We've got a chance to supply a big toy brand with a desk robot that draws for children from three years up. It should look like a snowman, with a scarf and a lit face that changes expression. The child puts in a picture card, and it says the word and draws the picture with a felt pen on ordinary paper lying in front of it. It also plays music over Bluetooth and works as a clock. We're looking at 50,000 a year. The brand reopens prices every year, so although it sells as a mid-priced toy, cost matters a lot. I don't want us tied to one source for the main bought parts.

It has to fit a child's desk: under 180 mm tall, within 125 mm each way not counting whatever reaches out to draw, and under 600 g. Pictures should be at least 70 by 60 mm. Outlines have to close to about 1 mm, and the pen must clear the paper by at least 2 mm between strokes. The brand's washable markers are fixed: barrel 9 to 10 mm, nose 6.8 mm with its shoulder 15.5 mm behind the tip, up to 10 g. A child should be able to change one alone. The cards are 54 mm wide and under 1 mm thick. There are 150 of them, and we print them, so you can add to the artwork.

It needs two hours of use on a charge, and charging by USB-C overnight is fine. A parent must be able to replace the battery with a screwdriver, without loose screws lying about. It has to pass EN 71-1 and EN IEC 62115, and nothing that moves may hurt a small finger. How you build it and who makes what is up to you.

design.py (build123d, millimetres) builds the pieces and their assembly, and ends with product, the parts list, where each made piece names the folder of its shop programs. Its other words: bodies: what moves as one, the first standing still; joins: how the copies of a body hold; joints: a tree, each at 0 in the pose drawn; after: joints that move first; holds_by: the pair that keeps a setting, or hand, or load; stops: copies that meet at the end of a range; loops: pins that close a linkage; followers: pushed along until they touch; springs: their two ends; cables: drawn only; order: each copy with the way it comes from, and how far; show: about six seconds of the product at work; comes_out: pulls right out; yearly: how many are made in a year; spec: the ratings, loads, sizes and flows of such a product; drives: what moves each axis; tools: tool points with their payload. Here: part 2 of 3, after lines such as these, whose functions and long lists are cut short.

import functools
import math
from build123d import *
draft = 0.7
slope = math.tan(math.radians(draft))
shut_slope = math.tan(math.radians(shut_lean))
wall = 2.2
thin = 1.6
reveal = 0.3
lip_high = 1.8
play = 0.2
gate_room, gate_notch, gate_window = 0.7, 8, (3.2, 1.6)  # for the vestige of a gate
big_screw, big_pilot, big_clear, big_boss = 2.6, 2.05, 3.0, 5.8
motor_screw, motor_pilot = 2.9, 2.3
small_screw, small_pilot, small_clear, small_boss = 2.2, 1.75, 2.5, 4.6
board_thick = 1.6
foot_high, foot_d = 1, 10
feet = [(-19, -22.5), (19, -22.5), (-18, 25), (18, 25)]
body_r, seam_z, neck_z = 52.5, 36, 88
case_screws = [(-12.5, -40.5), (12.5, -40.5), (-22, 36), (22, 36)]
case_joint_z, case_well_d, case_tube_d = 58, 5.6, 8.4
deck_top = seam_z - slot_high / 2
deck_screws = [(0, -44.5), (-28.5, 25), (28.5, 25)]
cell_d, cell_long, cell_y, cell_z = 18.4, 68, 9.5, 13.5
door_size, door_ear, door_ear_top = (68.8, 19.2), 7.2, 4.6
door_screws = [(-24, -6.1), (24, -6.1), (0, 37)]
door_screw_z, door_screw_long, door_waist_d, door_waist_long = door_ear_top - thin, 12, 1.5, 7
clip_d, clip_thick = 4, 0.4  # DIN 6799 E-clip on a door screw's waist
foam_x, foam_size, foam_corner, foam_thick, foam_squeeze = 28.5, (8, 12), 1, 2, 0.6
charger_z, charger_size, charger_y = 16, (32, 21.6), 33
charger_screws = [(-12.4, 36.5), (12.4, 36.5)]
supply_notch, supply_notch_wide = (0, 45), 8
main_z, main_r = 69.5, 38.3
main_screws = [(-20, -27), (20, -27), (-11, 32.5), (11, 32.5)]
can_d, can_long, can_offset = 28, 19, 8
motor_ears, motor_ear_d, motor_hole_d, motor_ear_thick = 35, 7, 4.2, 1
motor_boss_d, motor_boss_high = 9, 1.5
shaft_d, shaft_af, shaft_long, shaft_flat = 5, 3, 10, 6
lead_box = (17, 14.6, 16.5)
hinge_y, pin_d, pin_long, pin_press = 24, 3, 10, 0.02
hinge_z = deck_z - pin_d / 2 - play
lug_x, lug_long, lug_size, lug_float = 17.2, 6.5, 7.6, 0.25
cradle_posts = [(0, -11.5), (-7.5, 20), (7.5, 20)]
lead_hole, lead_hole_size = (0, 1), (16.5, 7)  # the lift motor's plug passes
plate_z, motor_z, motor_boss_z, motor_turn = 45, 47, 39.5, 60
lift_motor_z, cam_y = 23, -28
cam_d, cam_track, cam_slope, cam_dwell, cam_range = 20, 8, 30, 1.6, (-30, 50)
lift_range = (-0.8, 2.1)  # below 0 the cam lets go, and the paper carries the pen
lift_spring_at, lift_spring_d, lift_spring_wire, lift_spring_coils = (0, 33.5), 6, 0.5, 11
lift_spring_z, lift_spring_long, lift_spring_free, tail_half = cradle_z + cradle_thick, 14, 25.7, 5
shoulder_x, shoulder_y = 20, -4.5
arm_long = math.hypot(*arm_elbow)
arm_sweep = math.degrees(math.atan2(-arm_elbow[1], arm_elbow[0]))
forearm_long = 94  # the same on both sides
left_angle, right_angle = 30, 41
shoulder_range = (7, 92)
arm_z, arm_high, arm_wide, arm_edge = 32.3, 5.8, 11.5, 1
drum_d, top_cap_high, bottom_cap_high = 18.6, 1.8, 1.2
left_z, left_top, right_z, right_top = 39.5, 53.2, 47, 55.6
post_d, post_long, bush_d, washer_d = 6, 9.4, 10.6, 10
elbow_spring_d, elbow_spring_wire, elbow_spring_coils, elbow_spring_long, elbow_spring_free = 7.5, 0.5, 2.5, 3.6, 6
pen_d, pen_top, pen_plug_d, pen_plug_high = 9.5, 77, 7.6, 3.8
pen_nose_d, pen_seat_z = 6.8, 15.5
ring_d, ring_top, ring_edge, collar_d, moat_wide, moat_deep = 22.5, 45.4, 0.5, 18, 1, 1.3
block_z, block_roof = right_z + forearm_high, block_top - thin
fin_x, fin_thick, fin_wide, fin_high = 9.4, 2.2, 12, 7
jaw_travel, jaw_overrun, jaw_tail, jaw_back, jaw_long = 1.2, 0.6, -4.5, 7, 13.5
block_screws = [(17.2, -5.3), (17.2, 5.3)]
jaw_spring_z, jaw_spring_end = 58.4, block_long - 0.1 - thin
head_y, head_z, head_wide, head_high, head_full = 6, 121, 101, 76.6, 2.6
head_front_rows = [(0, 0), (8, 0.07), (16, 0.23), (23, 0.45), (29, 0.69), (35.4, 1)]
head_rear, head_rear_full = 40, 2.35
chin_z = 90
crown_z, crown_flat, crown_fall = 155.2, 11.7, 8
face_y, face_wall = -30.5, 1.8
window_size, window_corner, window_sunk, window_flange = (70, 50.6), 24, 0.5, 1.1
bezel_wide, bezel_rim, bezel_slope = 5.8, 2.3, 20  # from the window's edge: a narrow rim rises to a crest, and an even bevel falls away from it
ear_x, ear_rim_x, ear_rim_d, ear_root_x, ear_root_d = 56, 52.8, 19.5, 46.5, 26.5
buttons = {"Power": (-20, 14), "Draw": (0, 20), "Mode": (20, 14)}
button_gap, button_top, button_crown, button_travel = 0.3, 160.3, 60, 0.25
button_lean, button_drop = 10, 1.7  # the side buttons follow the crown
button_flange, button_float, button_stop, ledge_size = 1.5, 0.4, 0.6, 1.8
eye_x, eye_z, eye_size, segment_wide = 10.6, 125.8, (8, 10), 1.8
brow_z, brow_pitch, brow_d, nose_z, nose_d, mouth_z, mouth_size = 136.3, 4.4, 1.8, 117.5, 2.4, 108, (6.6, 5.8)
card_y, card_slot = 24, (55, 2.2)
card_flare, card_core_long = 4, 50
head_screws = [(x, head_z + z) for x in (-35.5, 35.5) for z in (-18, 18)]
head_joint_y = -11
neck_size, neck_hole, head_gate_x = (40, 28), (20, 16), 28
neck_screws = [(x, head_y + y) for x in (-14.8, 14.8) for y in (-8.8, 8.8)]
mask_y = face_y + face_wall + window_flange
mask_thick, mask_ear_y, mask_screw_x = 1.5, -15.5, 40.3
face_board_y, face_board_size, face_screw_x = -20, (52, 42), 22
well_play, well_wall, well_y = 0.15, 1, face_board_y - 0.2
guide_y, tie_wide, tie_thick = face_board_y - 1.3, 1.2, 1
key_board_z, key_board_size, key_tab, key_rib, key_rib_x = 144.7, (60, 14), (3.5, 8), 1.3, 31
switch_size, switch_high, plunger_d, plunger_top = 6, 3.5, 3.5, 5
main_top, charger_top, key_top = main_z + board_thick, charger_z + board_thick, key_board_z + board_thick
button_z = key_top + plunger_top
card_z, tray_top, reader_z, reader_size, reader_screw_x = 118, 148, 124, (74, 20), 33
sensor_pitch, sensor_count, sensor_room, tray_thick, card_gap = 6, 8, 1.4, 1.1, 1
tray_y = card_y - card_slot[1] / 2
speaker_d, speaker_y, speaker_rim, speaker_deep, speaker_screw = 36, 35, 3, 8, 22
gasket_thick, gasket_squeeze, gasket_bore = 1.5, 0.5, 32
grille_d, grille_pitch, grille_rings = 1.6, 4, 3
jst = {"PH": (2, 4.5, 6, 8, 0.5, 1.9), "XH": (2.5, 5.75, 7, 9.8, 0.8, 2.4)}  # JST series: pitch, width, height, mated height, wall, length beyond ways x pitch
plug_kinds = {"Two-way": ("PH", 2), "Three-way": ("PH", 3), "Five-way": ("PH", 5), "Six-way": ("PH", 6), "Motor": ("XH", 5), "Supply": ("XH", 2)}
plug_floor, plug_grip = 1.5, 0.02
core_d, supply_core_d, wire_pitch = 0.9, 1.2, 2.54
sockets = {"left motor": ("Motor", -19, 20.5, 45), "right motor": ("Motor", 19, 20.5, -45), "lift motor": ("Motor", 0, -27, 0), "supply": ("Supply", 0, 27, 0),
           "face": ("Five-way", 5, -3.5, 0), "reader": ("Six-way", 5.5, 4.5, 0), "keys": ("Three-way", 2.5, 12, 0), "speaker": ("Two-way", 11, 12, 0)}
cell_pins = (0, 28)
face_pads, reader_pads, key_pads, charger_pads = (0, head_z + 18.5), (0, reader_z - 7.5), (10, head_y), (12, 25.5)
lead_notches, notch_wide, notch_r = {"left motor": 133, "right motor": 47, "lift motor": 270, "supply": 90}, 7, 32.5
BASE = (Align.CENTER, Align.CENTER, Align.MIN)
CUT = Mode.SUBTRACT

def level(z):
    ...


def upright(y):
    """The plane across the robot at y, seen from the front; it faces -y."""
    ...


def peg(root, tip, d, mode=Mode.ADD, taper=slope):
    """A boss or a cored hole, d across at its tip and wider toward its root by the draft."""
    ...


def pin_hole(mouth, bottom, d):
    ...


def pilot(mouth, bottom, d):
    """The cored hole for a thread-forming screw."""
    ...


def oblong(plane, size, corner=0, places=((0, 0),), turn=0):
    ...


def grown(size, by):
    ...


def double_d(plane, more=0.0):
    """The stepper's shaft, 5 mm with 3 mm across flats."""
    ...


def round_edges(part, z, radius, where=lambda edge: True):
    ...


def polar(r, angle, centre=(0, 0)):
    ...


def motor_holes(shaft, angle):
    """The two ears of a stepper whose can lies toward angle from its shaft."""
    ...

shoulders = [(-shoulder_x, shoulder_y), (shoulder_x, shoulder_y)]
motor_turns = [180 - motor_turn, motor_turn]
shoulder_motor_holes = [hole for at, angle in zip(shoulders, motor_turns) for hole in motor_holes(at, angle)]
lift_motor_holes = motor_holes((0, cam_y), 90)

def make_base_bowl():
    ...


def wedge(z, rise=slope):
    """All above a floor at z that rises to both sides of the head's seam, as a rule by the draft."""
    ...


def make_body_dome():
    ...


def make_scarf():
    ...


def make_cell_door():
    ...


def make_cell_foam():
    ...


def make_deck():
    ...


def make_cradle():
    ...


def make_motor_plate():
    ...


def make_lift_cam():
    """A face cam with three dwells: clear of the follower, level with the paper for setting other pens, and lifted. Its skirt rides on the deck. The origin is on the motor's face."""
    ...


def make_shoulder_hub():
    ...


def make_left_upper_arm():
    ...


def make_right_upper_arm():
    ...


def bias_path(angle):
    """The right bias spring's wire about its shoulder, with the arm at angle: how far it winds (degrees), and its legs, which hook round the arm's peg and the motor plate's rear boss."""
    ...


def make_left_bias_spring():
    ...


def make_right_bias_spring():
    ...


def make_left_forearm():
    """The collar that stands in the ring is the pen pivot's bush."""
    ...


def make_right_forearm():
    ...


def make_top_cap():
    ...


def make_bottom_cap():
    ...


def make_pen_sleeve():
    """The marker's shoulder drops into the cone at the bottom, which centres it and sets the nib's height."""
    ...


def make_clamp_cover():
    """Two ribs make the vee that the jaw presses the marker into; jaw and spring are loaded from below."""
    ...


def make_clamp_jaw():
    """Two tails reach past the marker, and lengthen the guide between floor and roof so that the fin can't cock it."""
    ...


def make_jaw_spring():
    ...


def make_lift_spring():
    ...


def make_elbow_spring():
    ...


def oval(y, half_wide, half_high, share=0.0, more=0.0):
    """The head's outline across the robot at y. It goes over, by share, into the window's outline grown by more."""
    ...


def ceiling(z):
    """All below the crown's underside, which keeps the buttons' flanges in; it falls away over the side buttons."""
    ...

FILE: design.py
@functools.cache
def head_half(side, inset=0.0):
    """The front (-1) or rear (1) half of the head, less a wall of inset; a room reaches 1 past the seam. The front ends in the bezel's bevel, as wide all round."""
    a, b = head_wide / 2, head_high / 2
    if side < 0:
        fall = a - window_size[0] / 2 - bezel_wide
        leans = [0] + [math.atan2((s1 - s0) * fall, d1 - d0) for (d0, s0), (d1, s1) in zip(head_front_rows, head_front_rows[1:])]
        leans[-1] = (leans[-1] + math.radians(90 - bezel_slope)) / 2
        walls = [(inset * math.sin(lean), inset * math.cos(lean)) for lean in leans]
        rows = [(d - back, a - inward, b - inward, share, bezel_wide - inward) for (d, share), (back, inward) in zip(head_front_rows, walls)]
    else:
        depths = (0, 0.12, 0.24, 0.36, 0.47, 0.58, 0.68, 0.77, 0.85, 0.91, 0.95, 0.98, 0.996)
        shares = [(1 - d ** head_rear_full) ** (1 / head_rear_full) * (1 - 0.02 * d) for d in depths]
        rows = [(d * (head_rear - inset), (a - inset) * s, (b - inset) * s) for d, s in zip(depths, shares)]
    if inset:
        rows[0] = (-1, *rows[0][1:])
    sections = [oval(head_y + side * d, *sizes) for d, *sizes in rows]
    with BuildPart() as half:
        add(Solid.make_loft(sections))
        if side < 0:
            front = face_y - 0.5 + (face_wall + 0.5) * inset / wall
            edge, wide, high, share, more = rows[-1]
            add(Solid.make_loft([sections[-1], oval(front, wide, high, share, more - (head_y - edge - front) / math.tan(math.radians(bezel_slope)))], ruled=True))
        add(wedge(chin_z + inset), mode=Mode.INTERSECT)
        if inset:
            add(ceiling(crown_z + wall - inset), mode=Mode.INTERSECT)
    return half.part


def window_outline(plane, more=0.0):
    return oblong(plane, grown(window_size, more), window_corner + more, [(0, head_z)])


def ears(side, inset=0.0):
    with BuildPart() as pair:
        with BuildSketch(Plane(origin=(0, head_y, head_z), x_dir=(1, 0, 0), z_dir=(0, -1, 0))):
            with BuildLine():
                rim, root = (ear_rim_x - inset * 0.8, ear_rim_d / 2 - inset * 0.7), (ear_root_x - inset, ear_root_d / 2 - inset * 0.6)
                Polyline((ear_x - inset, 0), (root[0], 0), root, rim)
                TangentArc((ear_x - inset, 0), rim, tangent=(0, 1))
            make_face()
        revolve(axis=Axis((0, head_y, head_z), (1, 0, 0)))
        mirror(about=Plane.YZ)
        split(bisect_by=upright(head_y - side * bool(inset)), keep=Keep.TOP if side < 0 else Keep.BOTTOM)
    return pair.part


def seam_lip(outer, inner, long, more):
    """Four stretches of lip along the head's seam, clear of ears, crown and neck."""
    with BuildPart() as lip:
        extrude(Face(oval(head_y - reveal, head_wide / 2 - outer, head_high / 2 - outer)), long, dir=(0, 1, 0))
        extrude(Face(oval(head_y - reveal, head_wide / 2 - inner, head_high / 2 - inner)), long, dir=(0, 1, 0), mode=CUT)
        extrude(oblong(upright(head_y - 1), (2 * head_wide, 13 + more), 0, [(0, head_z + 20), (0, head_z - 20)]), -5, mode=Mode.INTERSECT)
    return lip.part


def button_holes():
    """Half of each lies in each shell."""
    with BuildPart() as holes:
        for x, d in buttons.values():
            peg((x, head_y, crown_z - 4), (x, head_y, button_top + 50), d + 2 * button_gap, taper=0)
    return holes.part


def neck_plan(plane, inset=0.0):
    """The neck's opening widens toward the seam, so that the moulds shut along its sides without rubbing."""
    half_x, half_y = (size / 2 - inset for size in neck_size)
    with BuildSketch(plane) as plan:
        Polygon(*[(u * (half_x + half_y * shut_slope * (v == 0)), head_y + v * half_y) for u, v in ((1, -1), (1, 0), (1, 1), (-1, 1), (-1, 0), (-1, -1))], align=None)
        fillet(plan.vertices().filter_by(lambda v: abs(v.Y - head_y) > 1), 5)
    return plan.sketch


def neck_opening():
    with BuildPart() as opening:
        extrude(neck_plan(level(chin_z - 2)), wall + 3)
        add(wedge(chin_z - 1.5, shut_slope), mode=Mode.INTERSECT)
    return opening.part


def key_ribs(side):
    """The ribs whose notches hold the key board's tabs; the rear ones stand on the screw tubes."""
    foot = key_board_z - (2.3 if side < 0 else 5)
    extrude(oblong(upright(head_y), (key_rib, 20), 0, [(x, foot + 10) for x in (-key_rib_x, key_rib_x)]), -side * 40, taper=-draft / 1.2)
    extrude(oblong(upright(head_y), (3 * key_rib_x, board_thick + 0.3), 0, [(0, key_board_z + board_thick / 2 + 0.15)]), -side * (key_tab[1] / 2 + 0.25), mode=CUT)


def button_ledges(side):
    """Ribs that hook under the buttons' flanges: a push that has closed the switch ends on them, and spares the key board."""
    for name, (x, d) in buttons.items():
        top, tip = button_z + button_flange_z(name) - button_stop, head_y + side * (d / 2 + button_gap + 0.05)
        extrude(oblong(upright(tip), (ledge_size, 10), 0, [(x, top - ledge_size + 5)]), -side * 30, taper=-draft / 1.2)
        extrude(oblong(upright(head_y), (2 * ledge_size, 12), 0, [(x, top + 6)]), -side * (d / 2 + button_flange + 0.3), mode=CUT)


def face_dish():
    """What is cut from the bezel inside its bevel: the rim falls from the crest toward the window."""
    crest = head_y - head_front_rows[-1][0] - (bezel_wide - bezel_rim) * math.tan(math.radians(bezel_slope)) - face_y
    beyond = 2 * crest - window_sunk
    line = window_outline(upright(face_y)).faces()[0].outer_wire()
    with BuildPart() as dish:
        with BuildSketch(Plane(origin=(0, face_y, head_z + window_size[1] / 2), x_dir=(0, 0, 1), z_dir=(-1, 0, 0))):
            Polygon((0, window_sunk), (2 * bezel_rim, beyond), (0, beyond), align=None)
        sweep(path=line)
    return dish.part


def head_shell(side, fittings):
    with BuildPart() as inside:
        add(head_half(side, wall / 2))
        add(fittings, mode=Mode.INTERSECT)
    with BuildPart() as shell:
        add(head_half(side))
        add(ears(side))
        add(head_half(side, wall), mode=CUT)
        add(ears(side, wall), mode=CUT)
        add(inside.part)
        add(button_holes(), mode=CUT)
        add(neck_opening(), mode=CUT)
    return shell.part


def make_front_head_shell():
    with BuildPart() as fittings:
        key_ribs(-1)
        button_ledges(-1)
        for x, z in head_screws:
            peg((x, face_y, z), (x, head_joint_y, z), big_boss - 0.4)
        for x in (-mask_screw_x, mask_screw_x):
            peg((x, face_y, head_z), (x, mask_ear_y, head_z), small_boss)
    with BuildPart() as shell:
        add(head_shell(-1, fittings.part))
        split(bisect_by=upright(head_y - reveal), keep=Keep.TOP)
        add(seam_lip(wall / 2 + 0.05, wall - 0.05, lip_high + reveal, 0))
        extrude(window_outline(upright(face_y - 1), 0.15), -3.5, mode=CUT)
        add(face_dish(), mode=CUT)
        for x, z in head_screws:
            pilot((x, head_joint_y, z), (x, head_joint_y - 12.2, z), big_pilot)
        for x in (-mask_screw_x, mask_screw_x):
            pilot((x, mask_ear_y, head_z), (x, mask_ear_y - 6, head_z), small_pilot)
    return shell.part


def card_opening():
    """What the side core forms: the slot in the crown, flared to lead the card in."""
    with BuildPart() as opening:
        flare = card_core_long * math.tan(math.radians(card_flare))
        extrude(oblong(level(tray_top + 0.5 + card_core_long), grown(card_slot, flare), 0.5 + flare, [(0, card_y)]), -card_core_long, taper=card_flare)
    return opening.part


gasket_y = speaker_y + gasket_thick - gasket_squeeze
speaker_screws = [(0, head_z - speaker_screw), (0, head_z + speaker_screw)]
grille = [(0, head_z)] + [polar(ring * grille_pitch, 60 * k / ring, (0, head_z)) for ring in range(1, grille_rings + 1) for k in range(6 * ring)]


def make_rear_head_shell():
    back = head_y + head_rear
    with BuildPart() as card_ribs:
        extrude(oblong(upright(tray_y + card_gap), (1.2, tray_top - card_z - 1), 0, [(x, (tray_top + card_z) / 2) for x in (-23, 23)]), tray_y - back, taper=-draft)
        split(bisect_by=Plane(origin=(0, tray_y + card_slot[1] + 0.5, tray_top), z_dir=(0, -1, 0.3)), keep=Keep.BOTTOM)
    with BuildPart() as fittings:
        peg((0, back, head_z), (0, speaker_y - speaker_rim + 1, head_z), speaker_d + 3)
        peg((0, speaker_y - speaker_rim + 1, head_z), (0, gasket_y, head_z), speaker_d + 0.4, CUT)
        peg((0, speaker_y, head_z), (0, back, head_z), gasket_bore, CUT)
        key_ribs(1)
        button_ledges(1)
        for x, z in speaker_screws:
            peg((x, back, z), (x, speaker_y - speaker_rim, z), big_boss)
        for x in (-reader_screw_x, reader_screw_x):
            peg((x, back, reader_z), (x, tray_y, reader_z), small_boss)
        add(card_ribs.part)
    with BuildPart() as tubes:
        for x, z in head_screws:
            peg((x, back, z), (x, head_y, z), case_tube_d)
        add(head_half(1, wall / 2), mode=Mode.INTERSECT)
        for x, z in head_screws:
            peg((x, head_y, z), (x, head_joint_y, z), case_tube_d - 2 * slope * (head_y - head_joint_y))
    with BuildPart() as shell:
        add(head_shell(1, fittings.part))
        add(seam_lip(wall / 2 - 0.15, wall + 1, lip_high + reveal + play, 0.4), mode=CUT)
        add(tubes.part)
        add(card_opening(), mode=CUT)
        with BuildSketch(upright(speaker_y)):
            with Locations(*grille):
                Circle(grille_d / 2)
        extrude(amount=speaker_y - back - 1, mode=CUT)
        for x, z in head_screws:
            peg((x, back, z), (x, head_joint_y + 2, z), case_well_d - 0.2, CUT)
            pin_hole((x, head_joint_y, z), (x, head_joint_y + 2, z), big_clear)
        for x, z in speaker_screws:
            pilot((x, speaker_y - speaker_rim, z), (x, speaker_y + 3.8, z), big_pilot)
        for x in (-reader_screw_x, reader_screw_x):
            pilot((x, tray_y, reader_z), (x, tray_y + 11, reader_z), small_pilot)
    return shell.part


def make_neck_clamp():
    top = chin_z + wall + 2
    with BuildPart() as clamp:
        extrude(oblong(level(chin_z), grown(neck_size, 3), 8, [(0, head_y)]), top - chin_z)
        add(wedge(chin_z + wall), mode=Mode.INTERSECT)
        extrude(neck_plan(level(chin_z + 0.4), 0.15), wall)
        extrude(oblong(level(chin_z + 0.4), grown(neck_size, -1.5), 3.6, [(0, head_y)]), wall - 0.4, mode=CUT)
        for x, y in neck_screws:
            peg((x, y, top), (x, y, chin_z), big_boss + 1.4)
            peg((x, y, top), (x, y, top + 3), big_boss)
            pilot((x, y, chin_z), (x, y, top + 3), big_pilot)
        add(wedge(chin_z + 0.05), mode=Mode.INTERSECT)
        extrude(oblong(level(chin_z), neck_hole, 5, [(0, head_y)]), top - chin_z, mode=CUT)
    return clamp.part


def make_speaker_gasket():
    with BuildPart() as gasket:
        Cylinder(speaker_d / 2, gasket_thick, align=BASE)
        Cylinder(gasket_bore / 2, gasket_thick, align=BASE, mode=CUT)
    return gasket.part


def make_face_window():
    with BuildPart() as window:
        extrude(window_outline(upright(mask_y), window_flange), window_flange)
        extrude(window_outline(upright(mask_y)), mask_y - face_y - window_sunk)
    return window.part


eye_bars = [(side * eye_x, eye_z + k * eye_size[1] / 2) for side in (-1, 1) for k in (1, -1)]
eye_posts = [(side * eye_x + k * eye_size[0] / 2, eye_z) for side in (-1, 1) for k in (-1, 1)]
brows = [(side * eye_x + k * brow_pitch / 2, brow_z) for side in (-1, 1) for k in (-1, 1)]


def mouth_outline(more):
    with BuildSketch(mode=Mode.PRIVATE) as mouth:
        Polygon((0, mouth_z - mouth_size[1]), (mouth_size[0] / 2, mouth_z), (-mouth_size[0] / 2, mouth_z), align=None)
        if more:
            offset(amount=more)
    return mouth.sketch


def face_pattern(plane, more=0.0):
    """Two eyes of four segments, four brow dots, the nose and the mouth."""
    with BuildSketch(plane) as pattern:
        half = segment_wide / 2 + more
        for long, places, turn in ((eye_size[0], eye_bars, 0), (eye_size[1], eye_posts, 90)):
            tip = long / 2 - 0.75 + more
            with Locations(*places):
                Polygon((tip, 0), (tip - half, half), (half - tip, half), (-tip, 0), (half - tip, -half), (tip - half, -half), align=None, rotation=turn)
        with Locations(*brows):
            Circle(brow_d / 2 + more)
        with Locations((0, nose_z)):
            Circle(nose_d / 2 + more)
        add(mouth_outline(more))
    return pattern.sketch


def guide_ties(plane, more=0.0):
    """The thin bars that hold the light pipes together for moulding and fitting."""
    wide, low = tie_wide + 2 * more, eye_z - eye_size[1] / 2
    with BuildSketch(plane) as ties:
        add(oblong(Plane.XY, (2 * eye_x + eye_size[0], wide), 0, [(0, eye_z)]))
        add(oblong(Plane.XY, (wide, eye_z - mouth_z + 1), 0, [(0, (eye_z + mouth_z - 1) / 2)]))
        add(oblong(Plane.XY, (wide, brow_z - low), 0, [(x, (brow_z + low) / 2) for x in (-eye_x, eye_x)]))
        add(oblong(Plane.XY, (brow_pitch, wide), 0, [(x, brow_z) for x in (-eye_x, eye_x)]))
    return ties.sketch


def well_walls(plane):
    """The outside of the light wells, with a hollow in the middle of each eye."""
    more, eyes = well_play + well_wall + 0.05, [(x, eye_z) for x in (-eye_x, eye_x)]
    with BuildSketch(plane) as walls:
        add(oblong(Plane.XY, grown(eye_size, segment_wide / 2 + more), 3, eyes))
        add(oblong(Plane.XY, grown(eye_size, -segment_wide / 2 - more), 0.5, eyes), mode=CUT)
        with Locations(*[(x, brow_z) for x, _ in eyes]):
            SlotCenterToCenter(brow_pitch, brow_d + 2 * more)
        with Locations((0, nose_z)):
            Circle(nose_d / 2 + more)
        add(mouth_outline(more))
    return walls.sketch


face_screws = [(-face_screw_x, head_z), (face_screw_x, head_z)]


def mask_cup(inset):
    """The light mask's outside, less a wall of inset; its corner is rounded by half the wall inside."""
    rim, front = mask_ear_y + thin, mask_y + inset
    with BuildPart() as cup:
        extrude(window_outline(upright(rim), 1.1 - inset), rim - front, taper=draft)
        fillet(cup.edges().group_by(Axis.Y)[0], 1.5 * mask_thick - inset)
    return cup.part


def make_light_mask():
    """Each LED has a well of its own, from the board to the window."""
    back = mask_y + mask_thick
    with BuildPart() as mask:
        add(mask_cup(0))
        extrude(oblong(upright(mask_ear_y), (2 * mask_screw_x + 5.4, 9), 3, [(0, head_z)]), -thin)
        add(mask_cup(mask_thick), mode=CUT)
        extrude(well_walls(upright(well_y)), well_y - back, taper=-draft)
        extrude(face_pattern(upright(mask_y), well_play), mask_y - well_y, taper=-draft, mode=CUT)
        extrude(guide_ties(upright(well_y), well_play), well_y - guide_y + tie_thick + 0.1, mode=CUT)
        beside_eye = (eye_x + (eye_size[0] + segment_wide + well_wall) / 2, eye_z)
        extrude(oblong(upright(well_y), (3 * well_wall, gate_window[0]), 0, [beside_eye]), well_y - guide_y + gate_window[1], mode=CUT)  # clears the light guide's gate
        for x, z in face_screws:
            peg((x, back, z), (x, face_board_y, z), small_boss)
            pilot((x, face_board_y, z), (x, back, z), small_pilot)
        for x in (-mask_screw_x, mask_screw_x):
            pin_hole((x, mask_ear_y, head_z), (x, mask_ear_y + thin, head_z), small_clear)
    return mask.part


guide_feet = [(-eye_x, eye_z), (eye_x, eye_z), (0, (nose_z + mouth_z) / 2)]


def make_light_guide():
    """A light pipe for each well; three feet keep them off the LEDs, and the window keeps them in."""
    with BuildPart() as guide:
        extrude(face_pattern(upright(mask_y)), mask_y - guide_y, taper=-draft)
        extrude(guide_ties(upright(guide_y)), tie_thick)
        extrude(oblong(upright(guide_y), (tie_wide, tie_wide), 0, guide_feet), guide_y - face_board_y + well_play)
    return guide.part


reader_y = tray_y - tray_thick - sensor_room
sensors = [((k - (sensor_count - 1) / 2) * sensor_pitch, reader_z) for k in range(sensor_count)]


def make_card_tray():
    wide, high, middle = card_slot[0] + 2 * thin, tray_top - card_z + thin, (tray_top + card_z - thin) / 2
    with BuildPart() as pocket:
        extrude(oblong(upright(tray_y), (card_slot[0], high), 0.6, [(0, middle + thin)]), -card_slot[1] - 0.6)
        fillet(pocket.edges().group_by(Axis.Y)[0], 0.55)
    with BuildPart() as tray:
        extrude(oblong(upright(tray_y - tray_thick), (wide, high), 1, [(0, middle)]), -tray_thick - card_slot[1] - 0.6, taper=draft)
        extrude(oblong(upright(tray_y), (2 * reader_screw_x + 7, 8), 2, [(0, reader_z)]), tray_thick)
        add(pocket.part, mode=CUT)
        with BuildSketch(Plane.YZ):  # leads the card in
            with Locations((tray_y, tray_top)):
                Polygon((-0.6, 0), (0.6, -1.2), (0.6, 0), align=None)
        extrude(amount=card_slot[0] / 2, both=True, mode=CUT)
        extrude(oblong(upright(tray_y), (3.6, 4.4), 0.5, sensors), tray_thick, mode=CUT)
        for x in (-reader_screw_x, reader_screw_x):
            peg((x, tray_y - tray_thick, reader_z), (x, reader_y, reader_z), small_boss + 0.6)
            pin_hole((x, reader_y, reader_z), (x, tray_y, reader_z), small_clear)
    return tray.part


def stroke(points, wide=0.7):
    for a, b in zip(points, points[1:]):
        run = Vector(b) - Vector(a)
        with Locations((Vector(a) + Vector(b)) / 2):
            SlotCenterToCenter(run.length, wide, rotation=math.degrees(math.atan2(run.Y, run.X)))


def button_symbol(name, plane):
    with BuildSketch(plane) as symbol:
        if name == "Power":
            Circle(3.5)
            Circle(2.8, mode=CUT)
            Polygon((0, 0), (2.5, 4), (-2.5, 4), align=None, mode=CUT)
            stroke([(0, 0.3), (0, 3.8)])
        elif name == "Draw":
            stroke([(-3.6, -2.6), (-3.3, 0.2), (2.6, 6.4), (4.6, 4.6), (-1.2, -1.6), (-3.6, -2.6)])
            stroke([(-2, -4), (0.4, -3.2), (1.4, -4.2), (3.4, -3), (5.2, -4)])
        else:
            Circle(1.7)
            Circle(1, mode=CUT)
            with PolarLocations(3.4, 8):
                SlotCenterToCenter(1.2, 0.7)
    return symbol.sketch


def button_flange_z(name):
    return crown_z - button_float - (3.4 if buttons[name][0] else 1.3) - button_z


def button(name):
    """The origin is on the button's axis, at the top of its switch's plunger."""
    x, d = buttons[name]
    lean, flange = math.radians(button_lean * x / 20), d / 2 + button_flange
    top = button_top - button_z - button_drop * bool(x)
    centre = (-button_crown * math.sin(lean), 0, top - button_crown * math.cos(lean))
    flange_z = button_flange_z(name)

    def capped(across, sunk):
        with BuildPart() as solid:
            peg((0, 0, flange_z), (0, 0, top + 2), across - 0.2)
            with Locations(centre):
                Sphere(button_crown - sunk, rotation=(90, 0, -90), mode=Mode.INTERSECT)
        return solid.part

    with BuildPart() as engraving:
        extrude(button_symbol(name, level(top - 3)), 5)
        add(capped(d, 0.3), mode=CUT)
    with BuildPart() as brim:
        inner, outer = (8.1, 7.3) if x else (flange, flange)
        extrude(oblong(level(flange_z), (inner + outer, 2 * flange), 2, [(math.copysign((inner - outer) / 2, -x), 0)]), 5, taper=draft)
        add(Pos(-x, -head_y, -button_z) * ceiling(crown_z - button_float), mode=Mode.INTERSECT)
    with BuildPart() as key:
        add(capped(d, 0))
        fillet([e for e in key.faces().filter_by(GeomType.SPHERE)[0].edges()], 0.5)
        add(brim.part)
        add(capped(d - 2.6, 1.6), mode=CUT)
        peg((0, 0, top - 1), (0, 0, 0), 2.6)
        add(engraving.part, mode=CUT)
    return key.part


def make_power_button():
    return button("Power")


def make_draw_button():
    return button("Draw")


def make_mode_button():
    return button("Mode")


# ---------------------------------------------------------------- circuit boards
def bare_board(outline, holes=(), d=small_clear):
    with BuildPart() as board:
        extrude(outline, board_thick)
        for x, y in holes:
            pin_hole((x, y, 0), (x, y, board_thick), d)
    return board.part


def make_main_board():
    with BuildSketch() as outline:
        Circle(main_r)
        for turn in lead_notches.values():
            with Locations(polar(notch_r + notch_wide, turn)):
                SlotOverall(2 * notch_wide, notch_wide, rotation=turn, mode=CUT)
    return bare_board(outline.sketch, main_screws, big_clear)


def make_charger_board():
    return bare_board(oblong(Plane.XY, charger_size, 3), [(x, y - charger_y) for x, y in charger_screws])


def make_face_board():
    return bare_board(oblong(Plane.XY, face_board_size, 8), [(x, z - head_z) for x, z in face_screws])


def make_key_board():
    with BuildSketch() as outline:
        Rectangle(*key_board_size)
        Rectangle(key_board_size[0] + 2 * key_tab[0], key_tab[1])
        fillet(outline.vertices(), 0.5)
    return bare_board(outline.sketch)


def make_reader_board():
    return bare_board(oblong(Plane.XY, reader_size, 3), [(-reader_screw_x, 0), (reader_screw_x, 0)])

# ---------------------------------------------------------------- bought parts
def make_stepper_case():
    """The origin is on the shaft at the mounting face; the can lies toward +x."""
    with BuildPart() as case:
        peg((can_offset, 0, 0), (can_offset, 0, -can_long), can_d, taper=0)
        with BuildSketch():
            with Locations((can_offset, 0)):
                SlotCenterToCenter(motor_ears, motor_ear_d, rotation=90)
            with Locations(*motor_holes((0, 0), 0)):
                Circle(motor_hole_d / 2, mode=CUT)
        extrude(amount=-motor_ear_thick)
        extrude(oblong(Plane.XY, lead_box[:2], 0, [(can_offset + lead_box[0] / 2, 0)]), -lead_box[2])
        peg((0, 0, 0), (0, 0, motor_boss_high), motor_boss_d, taper=0)
        pin_hole((0, 0, motor_boss_high), (0, 0, -3), shaft_d + 0.06)
    return case.part


def make_stepper_shaft():
    with BuildPart() as shaft:
        peg((0, 0, -3), (0, 0, shaft_long - shaft_flat), shaft_d, taper=0)
        extrude(double_d(Plane.XY), shaft_long)
    return shaft.part


def make_screw(d, long, washer=0, waist=None):
    """Thread-forming pan-head screw, with or without a washer head; a captive one has a waist (diameter, length) under its head."""
    with BuildPart() as screw:
        with BuildSketch(Plane.XZ):
            head = [(washer / 2, 0), (washer / 2, 0.6), (0.95 * d, 0.6)] if washer else [(0.95 * d, 0)]
            neck = [(d / 2, -waist[1]), (waist[0] / 2, -waist[1]), (waist[0] / 2, 0)] if waist else [(d / 2, 0)]
            Polygon((0, -long), (0.1 * d, -long), (d / 2, 0.8 * d - long), *neck, *head, (0.95 * d, 0.48 * d), (0.63 * d, 0.83 * d), (0, 0.83 * d), align=None)
        revolve(axis=Axis.Z)
        for turn in (0, 90):
            extrude(oblong(level(0.83 * d), (d, 0.22 * d), turn=turn), -0.4 * d, mode=CUT)
    return screw.part


def make_door_clip():
    """Keeps its screw in the door: the waist slides through it, the thread does not."""
    with BuildPart() as clip:
        with BuildSketch():
            Circle(clip_d / 2)
            Circle(door_waist_d / 2, mode=CUT)
            Rectangle(clip_d, 0.85 * door_waist_d, align=(Align.MIN, Align.CENTER), mode=CUT)
        extrude(amount=clip_thick)
    return clip.part


def make_hinge_pin():
    with BuildPart() as pin:
        Cylinder(pin_d / 2, pin_long, align=BASE)
        chamfer(pin.edges().filter_by(GeomType.CIRCLE), 0.3)
    return pin.part


def make_foot():
    with BuildPart() as foot:
        Cone(foot_d / 2 - 0.8, foot_d / 2, foot_high, align=(Align.CENTER, Align.CENTER, Align.MAX))
    return foot.part


def make_cell():
    with BuildPart() as cell:
        Cylinder(cell_d / 2, cell_long)
        chamfer(cell.edges().filter_by(GeomType.CIRCLE), 0.5)
    return cell.part


def make_speaker():
    """The origin is on the rim's face; the magnet lies toward +z."""
    with BuildPart() as speaker:
        with BuildSketch(Plane.XZ):
            r = speaker_d / 2
            Polygon((0, 1.5), (r - 2, 0.8), (r - 2, 0), (r, 0), (r, speaker_rim), (r - 2.5, speaker_rim), (9, 5), (9, speaker_deep), (0, speaker_deep), align=None)
        revolve(axis=Axis.Z)
    return speaker.part


def make_switch_body():
    with BuildPart() as switch:
        Box(switch_size, switch_size, switch_high, align=BASE)
        pin_hole((0, 0, switch_high), (0, 0, 2 - button_travel), plunger_d + 0.1)
    return switch.part


def make_switch_plunger():
    with BuildPart() as plunger:
        peg((0, 0, 2), (0, 0, plunger_top), plunger_d, taper=0)
    return plunger.part


def plug_size(kind):
    series, ways = plug_kinds[kind]
    pitch, wide, _, _, side, ends = jst[series]
    return pitch * ways + ends - 2 * side, wide - 2 * side


def make_socket(kind):
    _, wide, high, _, side, _ = jst[plug_kinds[kind][0]]
    with BuildPart() as socket:
        extrude(oblong(Plane.XY, grown(plug_size(kind), side)), high)
        extrude(oblong(level(plug_floor), plug_size(kind)), high, mode=CUT)
        extrude(oblong(level(2 * plug_floor), (2, 2 * side), 0, [(0, -wide / 2)]), high, mode=CUT)
    return socket.part


def make_plug(kind):
    _, wide, _, mated, side, _ = jst[plug_kinds[kind][0]]
    with BuildPart() as plug:
        extrude(oblong(level(plug_floor), grown(plug_size(kind), plug_grip)), mated - plug_floor)
        extrude(oblong(level(2 * plug_floor + play), (1.8, 2 * side), 0, [(0, side - wide / 2)]), mated - 2 * plug_floor - play)
    return plug.part


def make_marker_barrel():
    with BuildPart() as barrel:
        with BuildSketch(Plane.XZ):
            Polygon((0, 6), (2.3, 6), (2.5, 10.3), (pen_nose_d / 2, 12), (pen_nose_d / 2, pen_seat_z), (pen_d / 2, pen_seat_z + (pen_d - pen_nose_d) / 2),
                    (pen_d / 2, pen_top), (0, pen_top), align=None)
        revolve(axis=Axis.Z)
        round_edges(barrel, pen_top, 0.4)
    return barrel.part


def make_marker_plug():
    with BuildPart() as plug:
        peg((0, 0, pen_top), (0, 0, pen_top + pen_plug_high), pen_plug_d, taper=0)
        round_edges(plug, pen_top + pen_plug_high, 0.7)
    return plug.part


def make_marker_nib():
    with BuildPart() as nib:
        Cylinder(1.6, 6, align=BASE)
        round_edges(nib, 0, 1.5)
    return nib.part


# ---------------------------------------------------------------- the linkage's places
def elbow_at(side, angle):
    out, ahead = polar(arm_long, angle)
    return Vector(side * (shoulder_x + out), shoulder_y - ahead)


left_elbow, right_elbow = elbow_at(-1, left_angle), elbow_at(1, right_angle)
span = right_elbow - left_elbow
pen_at = left_elbow + span / 2 + Vector(span.Y, -span.X).normalized() * math.sqrt(forearm_long ** 2 - span.length ** 2 / 4)
left_way, right_way = (left_elbow - pen_at).normalized(), (right_elbow - pen_at).normalized()


def pen_to(x, y):
    """The shoulders' moves that bring the pen to x, y."""
    moves = {}
    for name, side, now in (("left shoulder", -1, left_angle), ("right shoulder", 1, right_angle)):
        out, ahead = side * x - shoulder_x, shoulder_y - y
        far = math.hypot(out, ahead)
        angle = math.atan2(ahead, out) - math.acos((arm_long ** 2 + far ** 2 - forearm_long ** 2) / (2 * arm_long * far))
        moves[name] = round(math.degrees(angle) - now, 1)
    return moves


def at(point, z):
    return [*tuple(point)[:2], z]


elbow_springs = [(left_elbow, left_z + post_long - elbow_spring_long), (right_elbow, right_z - post_long)]
on_left = Location(at(pen_at, 0), math.degrees(math.atan2(left_way.Y, left_way.X)))
on_right = Location(at(pen_at, 0), math.degrees(math.atan2(right_way.Y, right_way.X)))
connectors = {**{name: (kind, Location((x, y, main_top), turn)) for name, (kind, x, y, turn) in sockets.items()},
              "cell": ("Three-way", Pos(at(cell_pins, charger_z)) * Rot(180, 0, 0))}


def of_kind(kind):
    return [place for other, place in connectors.values() if other == kind]


if __name__ == "__main__":
    over, to_front, to_rear = Rot(180, 0, 0), Rot(90, 0, 0), Rot(-90, 0, 0)
    arm_places = [Location(at(shoulders[0], 0), left_angle - arm_sweep), Location(at(shoulders[1], 0), arm_sweep - right_angle)]
    on_lift_motor, on_pen = Pos(0, cam_y, lift_motor_z), Pos(pen_at)
    stepper, stepper_shaft, hub, pin, foam = make_stepper_case(), make_stepper_shaft(), make_shoulder_hub(), make_hinge_pin(), make_cell_foam()
    top_cap, bottom_cap, switch, plunger, foot = make_top_cap(), make_bottom_cap(), make_switch_body(), make_switch_plunger(), make_foot()
    screw, ear_screw, washer_screw = make_screw(big_screw, 8), make_screw(motor_screw, 8), make_screw(big_screw, 6, washer_d)
    short_screw, reader_screw = make_screw(small_screw, 6.5), make_screw(small_screw, 13)
    door_screw, door_clip, elbow_spring = make_screw(small_screw, door_screw_long, waist=(door_waist_d, door_waist_long)), make_door_clip(), make_elbow_spring()
    socket, plug = {kind: make_socket(kind) for kind in plug_kinds}, {kind: make_plug(kind) for kind in plug_kinds}
    assembly = Compound(children=[
        Pos() * make_base_bowl(),  # Base bowl-1
        Pos() * make_cell_door(),  # Cell door-1
        *[Pos(x, y, foot_high) * foot for x, y in feet],  # Foot
        Pos() * make_body_dome(),  # Body dome-1
        Pos() * make_scarf(),  # Scarf-1
        Pos() * make_deck(),  # Deck-1
        Pos(0, cell_y, cell_z) * Rot(0, 90, 0) * make_cell(),  # Cell-1
        *[Pos(x, cell_y, cell_z + cell_d / 2 - foam_squeeze) * foam for x in (-foam_x, foam_x)],  # Cell foam
        Pos(0, charger_y, charger_z) * make_charger_board(),  # Charger board-1
        Pos(0, 0, main_z) * make_main_board(),  # Main board-1
        *[place * socket["Two-way"] for place in of_kind("Two-way")],  # Two-way socket
        *[place * socket["Three-way"] for place in of_kind("Three-way")],  # Three-way socket
        *[place * socket["Five-way"] for place in of_kind("Five-way")],  # Five-way socket
        *[place * socket["Six-way"] for place in of_kind("Six-way")],  # Six-way socket
        *[place * socket["Motor"] for place in of_kind("Motor")],  # Motor socket
        *[place * socket["Supply"] for place in of_kind("Supply")],  # Supply socket
        *[place * plug["Two-way"] for place in of_kind("Two-way")],  # Two-way plug
        *[place * plug["Three-way"] for place in of_kind("Three-way")],  # Three-way plug
        *[place * plug["Five-way"] for place in of_kind("Five-way")],  # Five-way plug
        *[place * plug["Six-way"] for place in of_kind("Six-way")],  # Six-way plug
        *[place * plug["Motor"] for place in of_kind("Motor")],  # Motor plug
        *[place * plug["Supply"] for place in of_kind("Supply")],  # Supply plug
        Pos() * make_cradle(),  # Cradle-1
        *[Pos(side * (lug_x - lug_long), hinge_y, hinge_z) * Rot(0, side * 90, 0) * pin for side in (-1, 1)],  # Hinge pin
        Pos() * make_motor_plate(),  # Motor plate-1
        *[Location(at(place, motor_z), turn) * over * stepper for place, turn in zip(shoulders, motor_turns)],  # Stepper
        on_lift_motor * Rot(0, 0, 90) * stepper,  # Stepper-3
        *[place * Pos(0, 0, motor_z) * over * stepper_shaft for place in arm_places],  # Stepper shaft
        on_lift_motor * stepper_shaft,  # Stepper shaft-3
        on_lift_motor * make_lift_cam(),  # Lift cam-1
        Pos(at(lift_spring_at, lift_spring_z)) * make_lift_spring(),  # Lift spring-1
        *[place * hub for place in arm_places],  # Shoulder hub
        arm_places[0] * make_left_upper_arm(),  # Left upper arm-1
        arm_places[1] * make_right_upper_arm(),  # Right upper arm-1
        Pos(at(shoulders[0], 0)) * make_left_bias_spring(),  # Left bias spring-1
        Pos(at(shoulders[1], 0)) * make_right_bias_spring(),  # Right bias spring-1
        *[Pos(at(place, z)) * elbow_spring for place, z in elbow_springs],  # Elbow spring
        on_left * make_left_forearm(),  # Left forearm-1
        on_right * make_right_forearm(),  # Right forearm-1
        *[Pos(at(place, top - top_cap_high)) * top_cap for place, top in ((left_elbow, left_top), (right_elbow, right_top))],  # Top cap
        *[Pos(at(place, arm_z)) * over * bottom_cap for place in (left_elbow, right_elbow)],  # Bottom cap
        on_right * make_pen_sleeve(),  # Pen sleeve-1
        on_right * make_clamp_cover(),  # Clamp cover-1
        on_right * make_clamp_jaw(),  # Clamp jaw-1
        on_right * Pos(jaw_back, 0, jaw_spring_z) * Rot(0, 90, 0) * make_jaw_spring(),  # Jaw spring-1
        on_pen * make_marker_barrel(),  # Marker barrel-1
        on_pen * make_marker_plug(),  # Marker plug-1
        on_pen * make_marker_nib(),  # Marker nib-1
        Pos() * make_front_head_shell(),  # Front head shell-1
        Pos() * make_rear_head_shell(),  # Rear head shell-1
        Pos() * make_neck_clamp(),  # Neck clamp-1
        Pos() * make_face_window(),  # Face window-1
        Pos() * make_light_mask(),  # Light mask-1
        Pos() * make_light_guide(),  # Light guide-1
        Pos(0, face_board_y + board_thick, head_z) * to_front * make_face_board(),  # Face board-1
        Pos(0, head_y, key_board_z) * make_key_board(),  # Key board-1
        *[Pos(x, head_y, key_top) * switch for x, d in buttons.values()],  # Switch
        *[Pos(x, head_y, key_top) * plunger for x, d in buttons.values()],  # Switch plunger
        Pos(buttons["Power"][0], head_y, button_z) * make_power_button(),  # Power button-1
        Pos(buttons["Draw"][0], head_y, button_z) * make_draw_button(),  # Draw button-1
        Pos(buttons["Mode"][0], head_y, button_z) * make_mode_button(),  # Mode button-1
        Pos() * make_card_tray(),  # Card tray-1
        Pos(0, reader_y - board_thick, reader_z) * to_rear * make_reader_board(),  # Reader board-1
        Pos(0, speaker_y, head_z) * to_front * make_speaker(),  # Speaker-1
        Pos(0, gasket_y, head_z) * to_front * make_speaker_gasket(),  # Speaker gasket-1
        *[Pos(x, y, deck_top) * screw for x, y in deck_screws],  # Screw
        *[Pos(x, y, motor_z) * screw for x, y in cradle_posts],  # Screw
        *[Pos(x, y, main_top) * screw for x, y in main_screws],  # Screw
        *[Pos(x, head_joint_y + 2, z) * to_rear * screw for x, z in head_screws],  # Screw
        *[Pos(x, y, neck_z - 0.2) * over * screw for x, y in neck_screws],  # Screw
        *[Pos(x, y, case_joint_z - 2) * over * screw for x, y in case_screws],  # Screw
        *[Pos(x, y, motor_z + motor_ear_thick) * ear_screw for x, y in shoulder_motor_holes],  # Motor screw
        *[Pos(x, y, lift_motor_z) * ear_screw for x, y in lift_motor_holes],  # Motor screw
        Pos(at(left_elbow, left_z + post_long)) * washer_screw,  # Washer screw-1
        Pos(at(right_elbow, right_z - post_long)) * over * washer_screw,  # Washer screw-2
        *[Pos(x, speaker_y - speaker_rim, z) * to_front * washer_screw for x, z in speaker_screws],  # Washer screw
        *[Pos(x, y, charger_top) * short_screw for x, y in charger_screws],  # Small screw
        *[on_right * Pos(x, y, block_z - 2) * over * short_screw for x, y in block_screws],  # Small screw
        *[Pos(x, face_board_y + board_thick, z) * to_rear * short_screw for x, z in face_screws],  # Small screw
        *[Pos(x, mask_ear_y + thin, head_z) * to_rear * short_screw for x in (-mask_screw_x, mask_screw_x)],  # Small screw
        *[Pos(x, y, door_screw_z) * over * door_screw for x, y in door_screws],  # Door screw
        *[Pos(x, y, door_ear_top) * door_clip for x, y in door_screws],  # Door clip
        *[Pos(x, reader_y - board_thick, reader_z) * to_front * reader_screw for x in (-reader_screw_x, reader_screw_x)],  # Reader screw
    ])


# ---------------------------------------------------------------- the product
def made(name, material="ABS", finish="#f8f8f8 plastic", **more):
    return {name: {"folder": name.lower().replace(" ", "_"), "material": material, "finish": finish, **more}}


def copies(name, first, last):
    return [f"{name}-{k}" for k in range(first, last + 1)]


def put(names, way=None, travel=30):
    return {"put": [names] if isinstance(names, str) else names, **({"from": list(way), "travel": travel} if way else {})}


def connector(name, part):
    """The copy of a lead's socket or plug."""
    kind = connectors[name][0]
    same = [other for other in connectors if connectors[other][0] == kind]
    return f"{kind} {part}-{same.index(name) + 1}"


def ribbon(colours, *stations, d=core_d):
    """The cores of a lead, side by side; a station is (body, place, direction, step from core to core)."""
    return [{"d": d, "finish": f"{colour} plastic", "through": [
        [body, list(Vector(place) + Vector(step) * (k - (len(colours) - 1) / 2)), list(way)] for body, place, way, step in stations]} for k, colour in enumerate(colours)]


def across(pitch=core_d, turn=0):
    return at(polar(pitch, turn), 0)


def plug_top(name, way):
    """The station at which a lead meets its plug."""
    kind, place = connectors[name]
    pitch, _, _, mated, _, _ = jst[plug_kinds[kind][0]]
    return "frame", (place * Pos(0, 0, mated)).position, way, across(pitch, sockets[name][3] if name in sockets else 0)


def over_the_edge(name, start=66, pitch=core_d):
    """A lead's way up through its notch in the main board and over into its plug."""
    last, turn = plug_top(name, DOWN), sockets[name][3]
    end = last[1]
    rise = Vector(at(polar(notch_r + 1.5, lead_notches[name]), end.Z))
    crest = (rise + end) / 2 + Vector(0, 0, (rise - end).length / 2)
    return [("frame", at(rise, start), UP, across(pitch, turn)), ("frame", rise, UP, across(pitch, turn)), ("frame", crest, (end - rise).normalized(), across(1.7, turn)), last]


def shoulder_lead(name, side):
    x, y = polar(can_offset + lead_box[0], motor_turn, shoulders[1])
    way, step = polar(1, motor_turn), across(core_d, side * (motor_turn - 90))
    return ribbon(stepper_cores, ("cradle", (side * x, y, motor_z + 4), (side * way[0], way[1], 0), step),
                  ("cradle", (side * (x + 0.5), y + 7.5, motor_z + 9), (-side * 0.55, 0.4, 0.73), step), *over_the_edge(name, 68))


def head_lead(name, colours, layer, aside, *way):
    """From its plug once round the room under the dome's top, in one of three layers, then up the neck and along its way in the head."""
    first = plug_top(name, UP)
    x, y, top = first[1]
    bend, neck_bend = 3 + 1.1 * layer, 3 + 1.1 * (2 - layer)
    loop = [("frame", at(polar(aside, heading + 90, place), top + bend), across(1, heading), across(core_d, heading + 90)) for place, heading in service_loop]
    neck = (service_loop[-1][0][0] + neck_bend, service_loop[-1][0][1] + aside)
    return ribbon(colours, first, ("frame", (x, y - bend, top + bend), FRONT, across(1.5)), *loop,
                  *[("frame", at(neck, z), UP, across(turn=90)) for z in (top + bend + neck_bend, chin_z + 7)], *[("frame", *station) for station in way])


def bias_ends(side, angle):
    return [[side * (shoulder_x + tip.X), shoulder_y + tip.Y, tip.Z] for tip in (leg[1] @ 0 for leg in bias_path(angle)[1])]


UP, DOWN, FRONT, REAR, LEFT, RIGHT = [0, 0, 1], [0, 0, -1], [0, -1, 0], [0, 1, 0], [-1, 0, 0], [1, 0, 0]
stepper_name = "28BYJ-48 geared stepper motor 5 V 0.2 A 64:1, with its five-core XH lead"
switch_name = "tactile switch 6 x 6 x 5 mm, 1.6 N, 12 V 50 mA"
marker_name = "washable fibre-tip marker 9.5 mm"
stepper_cores, data_cores = ("blue", "pink", "yellow", "orange", "red"), ("red", "black", "grey", "grey", "grey")
service_loop = [((6, -13), 270), ((15, -22), 0), ((24, -13), 90), ((24, 2), 90), ((7, 19), 180), ((-11, 19), 180), ((-18, 12), 270), ((-11, 5), 0)]  # (place, heading)
key_names = list(buttons)
main_leads = list(sockets)
house = [(-20, -125), (-20, -103), (0, -88), (20, -103), (20, -125), (-20, -125)]

product = {
    "name": "Snowman drawing robot",
    "yearly": 50000,
    "pieces": {
        **made("Base bowl"), **made("Body dome"), **made("Scarf", finish="#f9b4f0 plastic"), **made("Deck"), **made("Cradle"), **made("Motor plate"),
        **made("Cell door"), **made("Cell foam", "foam", "black foam"), **made("Speaker gasket", "foam", "black foam"),
        **made("Lift cam", "acetal (POM)"), **made("Shoulder hub", "acetal (POM)"), **made("Clamp jaw", "acetal (POM)"),
        **made("Left upper arm"), **made("Right upper arm"), **made("Left forearm"), **made("Right forearm"),
        **made("Top cap"), **made("Bottom cap"), **made("Pen sleeve"), **made("Clamp cover"),
        **made("Jaw spring", "stainless steel 304", "stainless steel"), **made("Lift spring", "stainless steel 304", "stainless steel"),
        **made("Elbow spring", "stainless steel 304", "stainless steel"),
        **made("Left bias spring", "stainless spring steel 301", "stainless steel"), **made("Right bias spring", "stainless spring steel 301", "stainless steel"),
        **made("Front head shell"), **made("Rear head shell"), **made("Neck clamp"), **made("Card tray", finish="black plastic"),
        **made("Face window", "PC", "#000000 clear"), **made("Light mask", finish="black plastic"), **made("Light guide", "PC", "#ffffff plastic"),
        **made("Power button", finish="#cfcfd1 plastic"), **made("Draw button", finish="#cfcfd1 plastic"), **made("Mode button", finish="#cfcfd1 plastic"),
        **made("Main board", "FR4", "green"), **made("Charger board", "FR4", "green"), **made("Face board", "FR4", "green"),
        **made("Key board", "FR4", "green"), **made("Reader board", "FR4", "green"),
        "Stepper": {"bought": stepper_name, "material": "steel", "finish": "zinc steel", "grams": 34},
        "Stepper shaft": {"bought": stepper_name, "material": "brass", "finish": "brass", "grams": 2},
        "Cell": {"bought": "18650 lithium-ion cell 3.7 V 2600 mAh with protection board, thermistor and lead", "finish": "blue plastic", "grams": 48},
        "Speaker": {"bought": "speaker 36 mm 4 ohm 3 W", "material": "steel", "finish": "blackened steel", "grams": 14},
        "Switch": {"bought": switch_name, "material": "PA6", "finish": "black plastic", "grams": 0.2},
        "Switch plunger": {"bought": switch_name, "material": "PA6", "finish": "black plastic", "grams": 0.05},
        "Marker barrel": {"bought": marker_name, "material": "PP", "finish": "#f8f8f8 plastic", "grams": 5},
        "Marker plug": {"bought": marker_name, "material": "PP", "finish": "black plastic", "grams": 0.3},
        "Marker nib": {"bought": marker_name, "material": "PET", "finish": "black plastic", "grams": 0.1},
        **{f"{kind} socket": {"bought": f"JST B{ways}B-{series}-{'K header, 2 A' if series == 'PH' else 'A header, 3 A'}", "material": "PA6", "finish": "ivory plastic", "grams": 0.1 * ways}
           for kind, (series, ways) in plug_kinds.items()},
        **{f"{kind} plug": {"bought": f"JST {series}{'R' if series == 'PH' else 'P'}-{ways} keyed plug, {2 if series == 'PH' else 3} A", "material": "PA6", "finish": "white plastic", "grams": 0.1 * ways}
           for kind, (series, ways) in plug_kinds.items()},
        "Foot": {"bought": "FOOT 10x1"},
        "Hinge pin": {"bought": "ISO2338 3x10"},
        "Screw": {"bought": "TAPPING 2.6x8"},
        "Motor screw": {"bought": "TAPPING 2.9x8"},
        "Small screw": {"bought": "TAPPING 2.2x6.5"},
        "Reader screw": {"bought": "TAPPING 2.2x13"},
        "Door screw": {"bought": "captive thread-forming pan-head screw 2.2x12, waisted shank", "material": "steel", "finish": "zinc steel", "grams": 0.3,
                       "threads": [{"male": True, "d": small_screw, "pitch": -0.8, "from": [0, 0, -door_waist_long], "to": [0, 0, -door_screw_long]}]},
        "Door clip": {"bought": "DIN6799 1.5"},
        "Washer screw": {"bought": "washer-head thread-forming screw PWB 2.6x6, 10 mm washer", "material": "steel", "finish": "zinc steel", "grams": 0.7,
                         "threads": [{"male": True, "d": big_screw, "pitch": -1.1, "from": [0, 0, 0], "to": [0, 0, -6]}]},
    },
    "bodies": {
        "frame": ["Base bowl-1"],
        "cam": ["Lift cam-1", "Stepper shaft-3"],
        "cradle": ["Cradle-1", "Motor plate-1", *copies("Hinge pin", 1, 2), *copies("Stepper", 1, 2), *copies("Motor screw", 1, 4), *copies("Screw", 4, 6), "Left bias spring-1", "Right bias spring-1"],
        "left arm": ["Left upper arm-1", "Shoulder hub-1", "Stepper shaft-1", "Bottom cap-1", "Washer screw-1", "Elbow spring-1"],
        "right arm": ["Right upper arm-1", "Shoulder hub-2", "Stepper shaft-2", "Bottom cap-2"],
        "left forearm": ["Left forearm-1", "Top cap-1"],
        "right forearm": ["Right forearm-1", "Top cap-2", "Washer screw-2", "Elbow spring-2", "Pen sleeve-1", "Clamp cover-1", "Jaw spring-1", *copies("Small screw", 3, 4)],
        "jaw": ["Clamp jaw-1"],
        "marker": ["Marker barrel-1", "Marker plug-1", "Marker nib-1"],
        **{f"{name.lower()} key": [f"{name} button-1", f"Switch plunger-{k}"] for k, name in enumerate(key_names, 1)},
    },
    "joins": [
        *[[foot, "Base bowl-1", "glue"] for foot in copies("Foot", 1, 4)],
        *[[foam, "Deck-1", "glue"] for foam in copies("Cell foam", 1, 2)],
        *[[f"Door clip-{k}", f"Door screw-{k}", "snap"] for k in (1, 2, 3)],
        ["Speaker gasket-1", "Rear head shell-1", "glue"], ["Pen sleeve-1", "Right forearm-1", "glue"],
        # These presses only take out play: flats or a hexagon carry the torque, and saddles, deck and motor plate shut the pieces in.
        *[[pin, "Cradle-1", "press"] for pin in copies("Hinge pin", 1, 2)],
        ["Lift cam-1", "Stepper shaft-3", "press"],
        *[join for k, side in enumerate(("Left", "Right"), 1) for join in (
            [f"Shoulder hub-{k}", f"Stepper shaft-{k}", "press"], [f"Shoulder hub-{k}", f"{side} upper arm-1", "press"],
            [f"Top cap-{k}", f"{side} forearm-1", "glue"], [f"Bottom cap-{k}", f"{side} upper arm-1", "glue"])],
        *[[switch, "Key board-1", "solder"] for switch in copies("Switch", 1, 3)],
        *[[connector(name, "socket"), "Charger board-1" if name == "cell" else "Main board-1", "solder"] for name in connectors],
        *[[connector(name, "plug"), connector(name, "socket"), "press"] for name in connectors],  # held by the contacts and a friction lock
    ],
    "joints": [
        {"name": "lift cam", "type": "hinge", "on": "frame", "moves": "cam", "at": [0, cam_y, lift_motor_z], "axis": DOWN, "range": list(cam_range)},
        {"name": "lift", "type": "hinge", "on": "frame", "moves": "cradle", "at": [0, hinge_y, hinge_z], "axis": [-1, 0, 0], "range": list(lift_range)},
        # A shoulder goes right back only while the other stands forward; the pen block would meet the belly.
        {"name": "left shoulder", "type": "hinge", "on": "cradle", "moves": "left arm", "at": at(shoulders[0], arm_z), "axis": UP,
         "range": [end - left_angle for end in shoulder_range], "after": {"right shoulder": 68 - right_angle}},
        {"name": "right shoulder", "type": "hinge", "on": "cradle", "moves": "right arm", "at": at(shoulders[1], arm_z), "axis": DOWN,
         "range": [end - right_angle for end in shoulder_range], "after": {"left shoulder": 68 - left_angle}},
        {"name": "left elbow", "type": "hinge", "on": "left arm", "moves": "left forearm", "at": at(left_elbow, left_z), "axis": UP},
        {"name": "right elbow", "type": "hinge", "on": "right arm", "moves": "right forearm", "at": at(right_elbow, right_z), "axis": UP},
        # Without a marker the jaw runs 0.6 further, until its fin meets the cover
        {"name": "pen clamp", "type": "slide", "on": "right forearm", "moves": "jaw", "at": at(pen_at + right_way * fin_x, block_z + 4), "axis": list(right_way), "range": [0, jaw_travel]},
        {"name": "pen height", "type": "slide", "on": "right forearm", "moves": "marker", "at": at(pen_at, block_z), "axis": UP, "range": [0, 70], "comes_out": True,
         "after": {"pen clamp": jaw_travel}, "holds_by": ["Clamp jaw-1", "Marker barrel-1"]},
        # A button lies on its switch's plunger; the play up to the crown is the button's alone
        *[{"name": f"{name.lower()} button", "type": "slide", "on": "frame", "moves": f"{name.lower()} key", "at": [buttons[name][0], head_y, button_z], "axis": DOWN,
           "range": [-button_float, button_travel], "holds_by": [f"Switch-{k}", f"Switch plunger-{k}"]} for k, name in enumerate(key_names, 1)],
    ],
    "loops": [{"between": ["left forearm", "right forearm"], "at": at(pen_at, ring_top - moat_deep), "axis": UP}],
    "followers": [{"joint": "lift", "between": ["Motor plate-1", "Lift cam-1"], "toward": -1}],
    "stops": [
        *[{"joint": f"{side.lower()} shoulder", "at": end - angle, "between": [f"{side} upper arm-1", "Deck-1"]}
          for side, angle in (("Left", left_angle), ("Right", right_angle)) for end in shoulder_range],
        *[{"joint": "lift cam", "at": end, "between": ["Lift cam-1", "Deck-1"]} for end in cam_range],
        {"joint": "pen clamp", "at": 0, "between": ["Clamp jaw-1", "Marker barrel-1"]}, {"joint": "pen clamp", "at": jaw_travel, "between": ["Clamp jaw-1", "Clamp cover-1"]},
        {"joint": "pen height", "at": 0, "between": ["Marker barrel-1", "Pen sleeve-1"]},
        *[stop for k, name in enumerate(key_names, 1) for stop in (
            {"joint": f"{name.lower()} button", "at": -button_float, "between": [f"{name} button-1", "Front head shell-1"]},
            {"joint": f"{name.lower()} button", "at": button_travel, "between": [f"Switch plunger-{k}", f"Switch-{k}"]})],
    ],
    "springs": [
        {"copy": "Lift spring-1", "from": ["cradle", at(lift_spring_at, lift_spring_z)], "to": ["frame", at(lift_spring_at, lift_spring_z + lift_spring_long)]},
        *[{"copy": f"{name} bias spring-1", "from": [f"{name.lower()} arm", bias_ends(side, angle)[0]], "to": ["cradle", bias_ends(side, angle)[1]]}
          for name, side, angle in (("Left", -1, left_angle), ("Right", 1, right_angle))],
        *[{"copy": f"Elbow spring-{k}", "from": [below, at(place, z)], "to": [above, at(place, z + elbow_spring_long)]}
          for k, (place, z), below, above in zip((1, 2), elbow_springs, ("left forearm", "right forearm"), ("left arm", "right arm"))],
        {"copy": "Jaw spring-1", "from": ["jaw", at(pen_at + right_way * jaw_back, jaw_spring_z)], "to": ["right forearm", at(pen_at + right_way * jaw_spring_end, jaw_spring_z)]},
    ],
    # A stepper has no overload: 34 mN m is its pull-in torque when slow, and 88 degrees a second its speed without load.
    "drives": [{"joint": joint, "by": [f"Stepper-{k}", f"Stepper shaft-{k}"], "rated": 0.034, "peak": 0.034, "speed": 88}
               for k, joint in enumerate(("left shoulder", "right shoulder", "lift cam"), 1)],
    "tools": [{"on": "Pen sleeve-1", "at": at(pen_at, 0), "payload_kg": 0.01}],
    # Rails: USB-C 5 V feeds the charger board's TP4056, which charges the protected cell (3.7 V, 2,600 mAh, thermistor) at 0.4 A.
    # A 2 A resettable fuse lies beside the cell's socket, ahead of every lead. Behind it the main board makes: 3.3 V 0.6 A (AP2112K) for controller, flash, keys and reader;
    # 5.8 V 0.6 A (MT3608, behind a soft-starting load switch) for the three steppers, 0.2 A each, through two ULN2003A that drop 0.8 V;
    # the cell's own voltage for the face and for the PAM8302A with its speaker.
    # Each stepper has a five-core lead to its own plug. Face, reader, keys and speaker have a lead each through the neck,
    # with 130 mm of service loop under the dome's top: the top lies beside the base while they are plugged, and takes one turn as it goes on.
    # The cell's lead lets the cell lie outside while its plug goes straight up through the door.
    # There are no encoders or brakes: at power-on the pen lifts, each arm in turn runs forward to its stop and back while the other stays parked, and steps are counted from there.
    # The power key has the controller open the load switch, which cuts all drives.
    "cables": [
        *shoulder_lead("left motor", -1),
        *shoulder_lead("right motor", 1),
        *ribbon(stepper_cores, ("frame", (0, cam_y + can_offset + lead_box[0], lift_motor_z - 3.5), REAR, across()),
                ("frame", at(lead_hole, lift_motor_z + 0.5), UP, across()), ("frame", at(lead_hole, motor_z + 4), UP, across()),
                ("frame", (0, -7, 59), FRONT, across()), ("frame", (0, -27, 59), FRONT, across()), *over_the_edge("lift motor")),
        *ribbon(("red", "black"), ("frame", at(charger_pads, charger_top), UP, across(wire_pitch)), ("frame", (11.5, 29.5, 21.6), REAR, across(1.5)),
                ("frame", (8, 39, 24.5), (-0.5, 0.7, 0.5), across(1.5)), ("frame", at(supply_notch, deck_top), UP, across(supply_core_d)), ("frame", at(supply_notch, 46), UP, across(supply_core_d)),
                *over_the_edge("supply", pitch=supply_core_d), d=supply_core_d),
        *ribbon(("yellow", "black", "red"), *[("frame", (x, *polar(cell_d / 2 + supply_core_d / 2 + 0.1, 45, (cell_y, cell_z))), RIGHT, (0, -0.9, 0.9)) for x in (-32, -8)],
                ("frame", (0, 20.4, 14), DOWN, across(1.4)), ("frame", (0, 20.4, 8), DOWN, across(1.4)), ("frame", (0, 24.2, 4.2), REAR, across(1.7)), plug_top("cell", UP), d=supply_core_d),
        *head_lead("face", data_cores, 0, 0, ((-2, -1, 107), UP, across(1.2, 45)), ((-1, -4, 120), UP, across()), ((0, -12, 134), UP, across(1.5)),
                   ((face_pads[0], face_board_y + board_thick, face_pads[1]), FRONT, across(wire_pitch))),
        *head_lead("reader", (*data_cores[:4], "black", "white"), 1, 0, ((-4, 8, 104), UP, across(1.2, 45)), ((-1, 11, 111), UP, across(1.5)),
                   ((reader_pads[0], reader_y - board_thick, reader_pads[1]), REAR, across(wire_pitch))),
        *head_lead("keys", ("white", "black", "grey"), 2, -1, ((-8, 4, 122), UP, across(turn=90)), ((1, 5, 133), RIGHT, across(turn=90)),
                   (at(key_pads, key_board_z), UP, across(wire_pitch, 90))),
        *head_lead("speaker", ("black", "red"), 2, 1.5, ((-13, 13, 104), REAR, (0, 0, -core_d)), ((-8, speaker_y - 3.8, head_z - 10), REAR, (2.5, 0, -2))),
    ],
    "order": [
        put("Base bowl-1"),
        {"group": "charger", "steps": [put("Charger board-1"), put(connector("cell", "socket"), DOWN, 10)]},
        {"put": ["@charger"], "path": [[0, -1.8, 0], [0, 0, 60]]},
        put(copies("Small screw", 1, 2), UP, 60),
        put(["Stepper-3", "Stepper shaft-3"], UP, 60),
        put(copies("Motor screw", 5, 6), UP, 50),
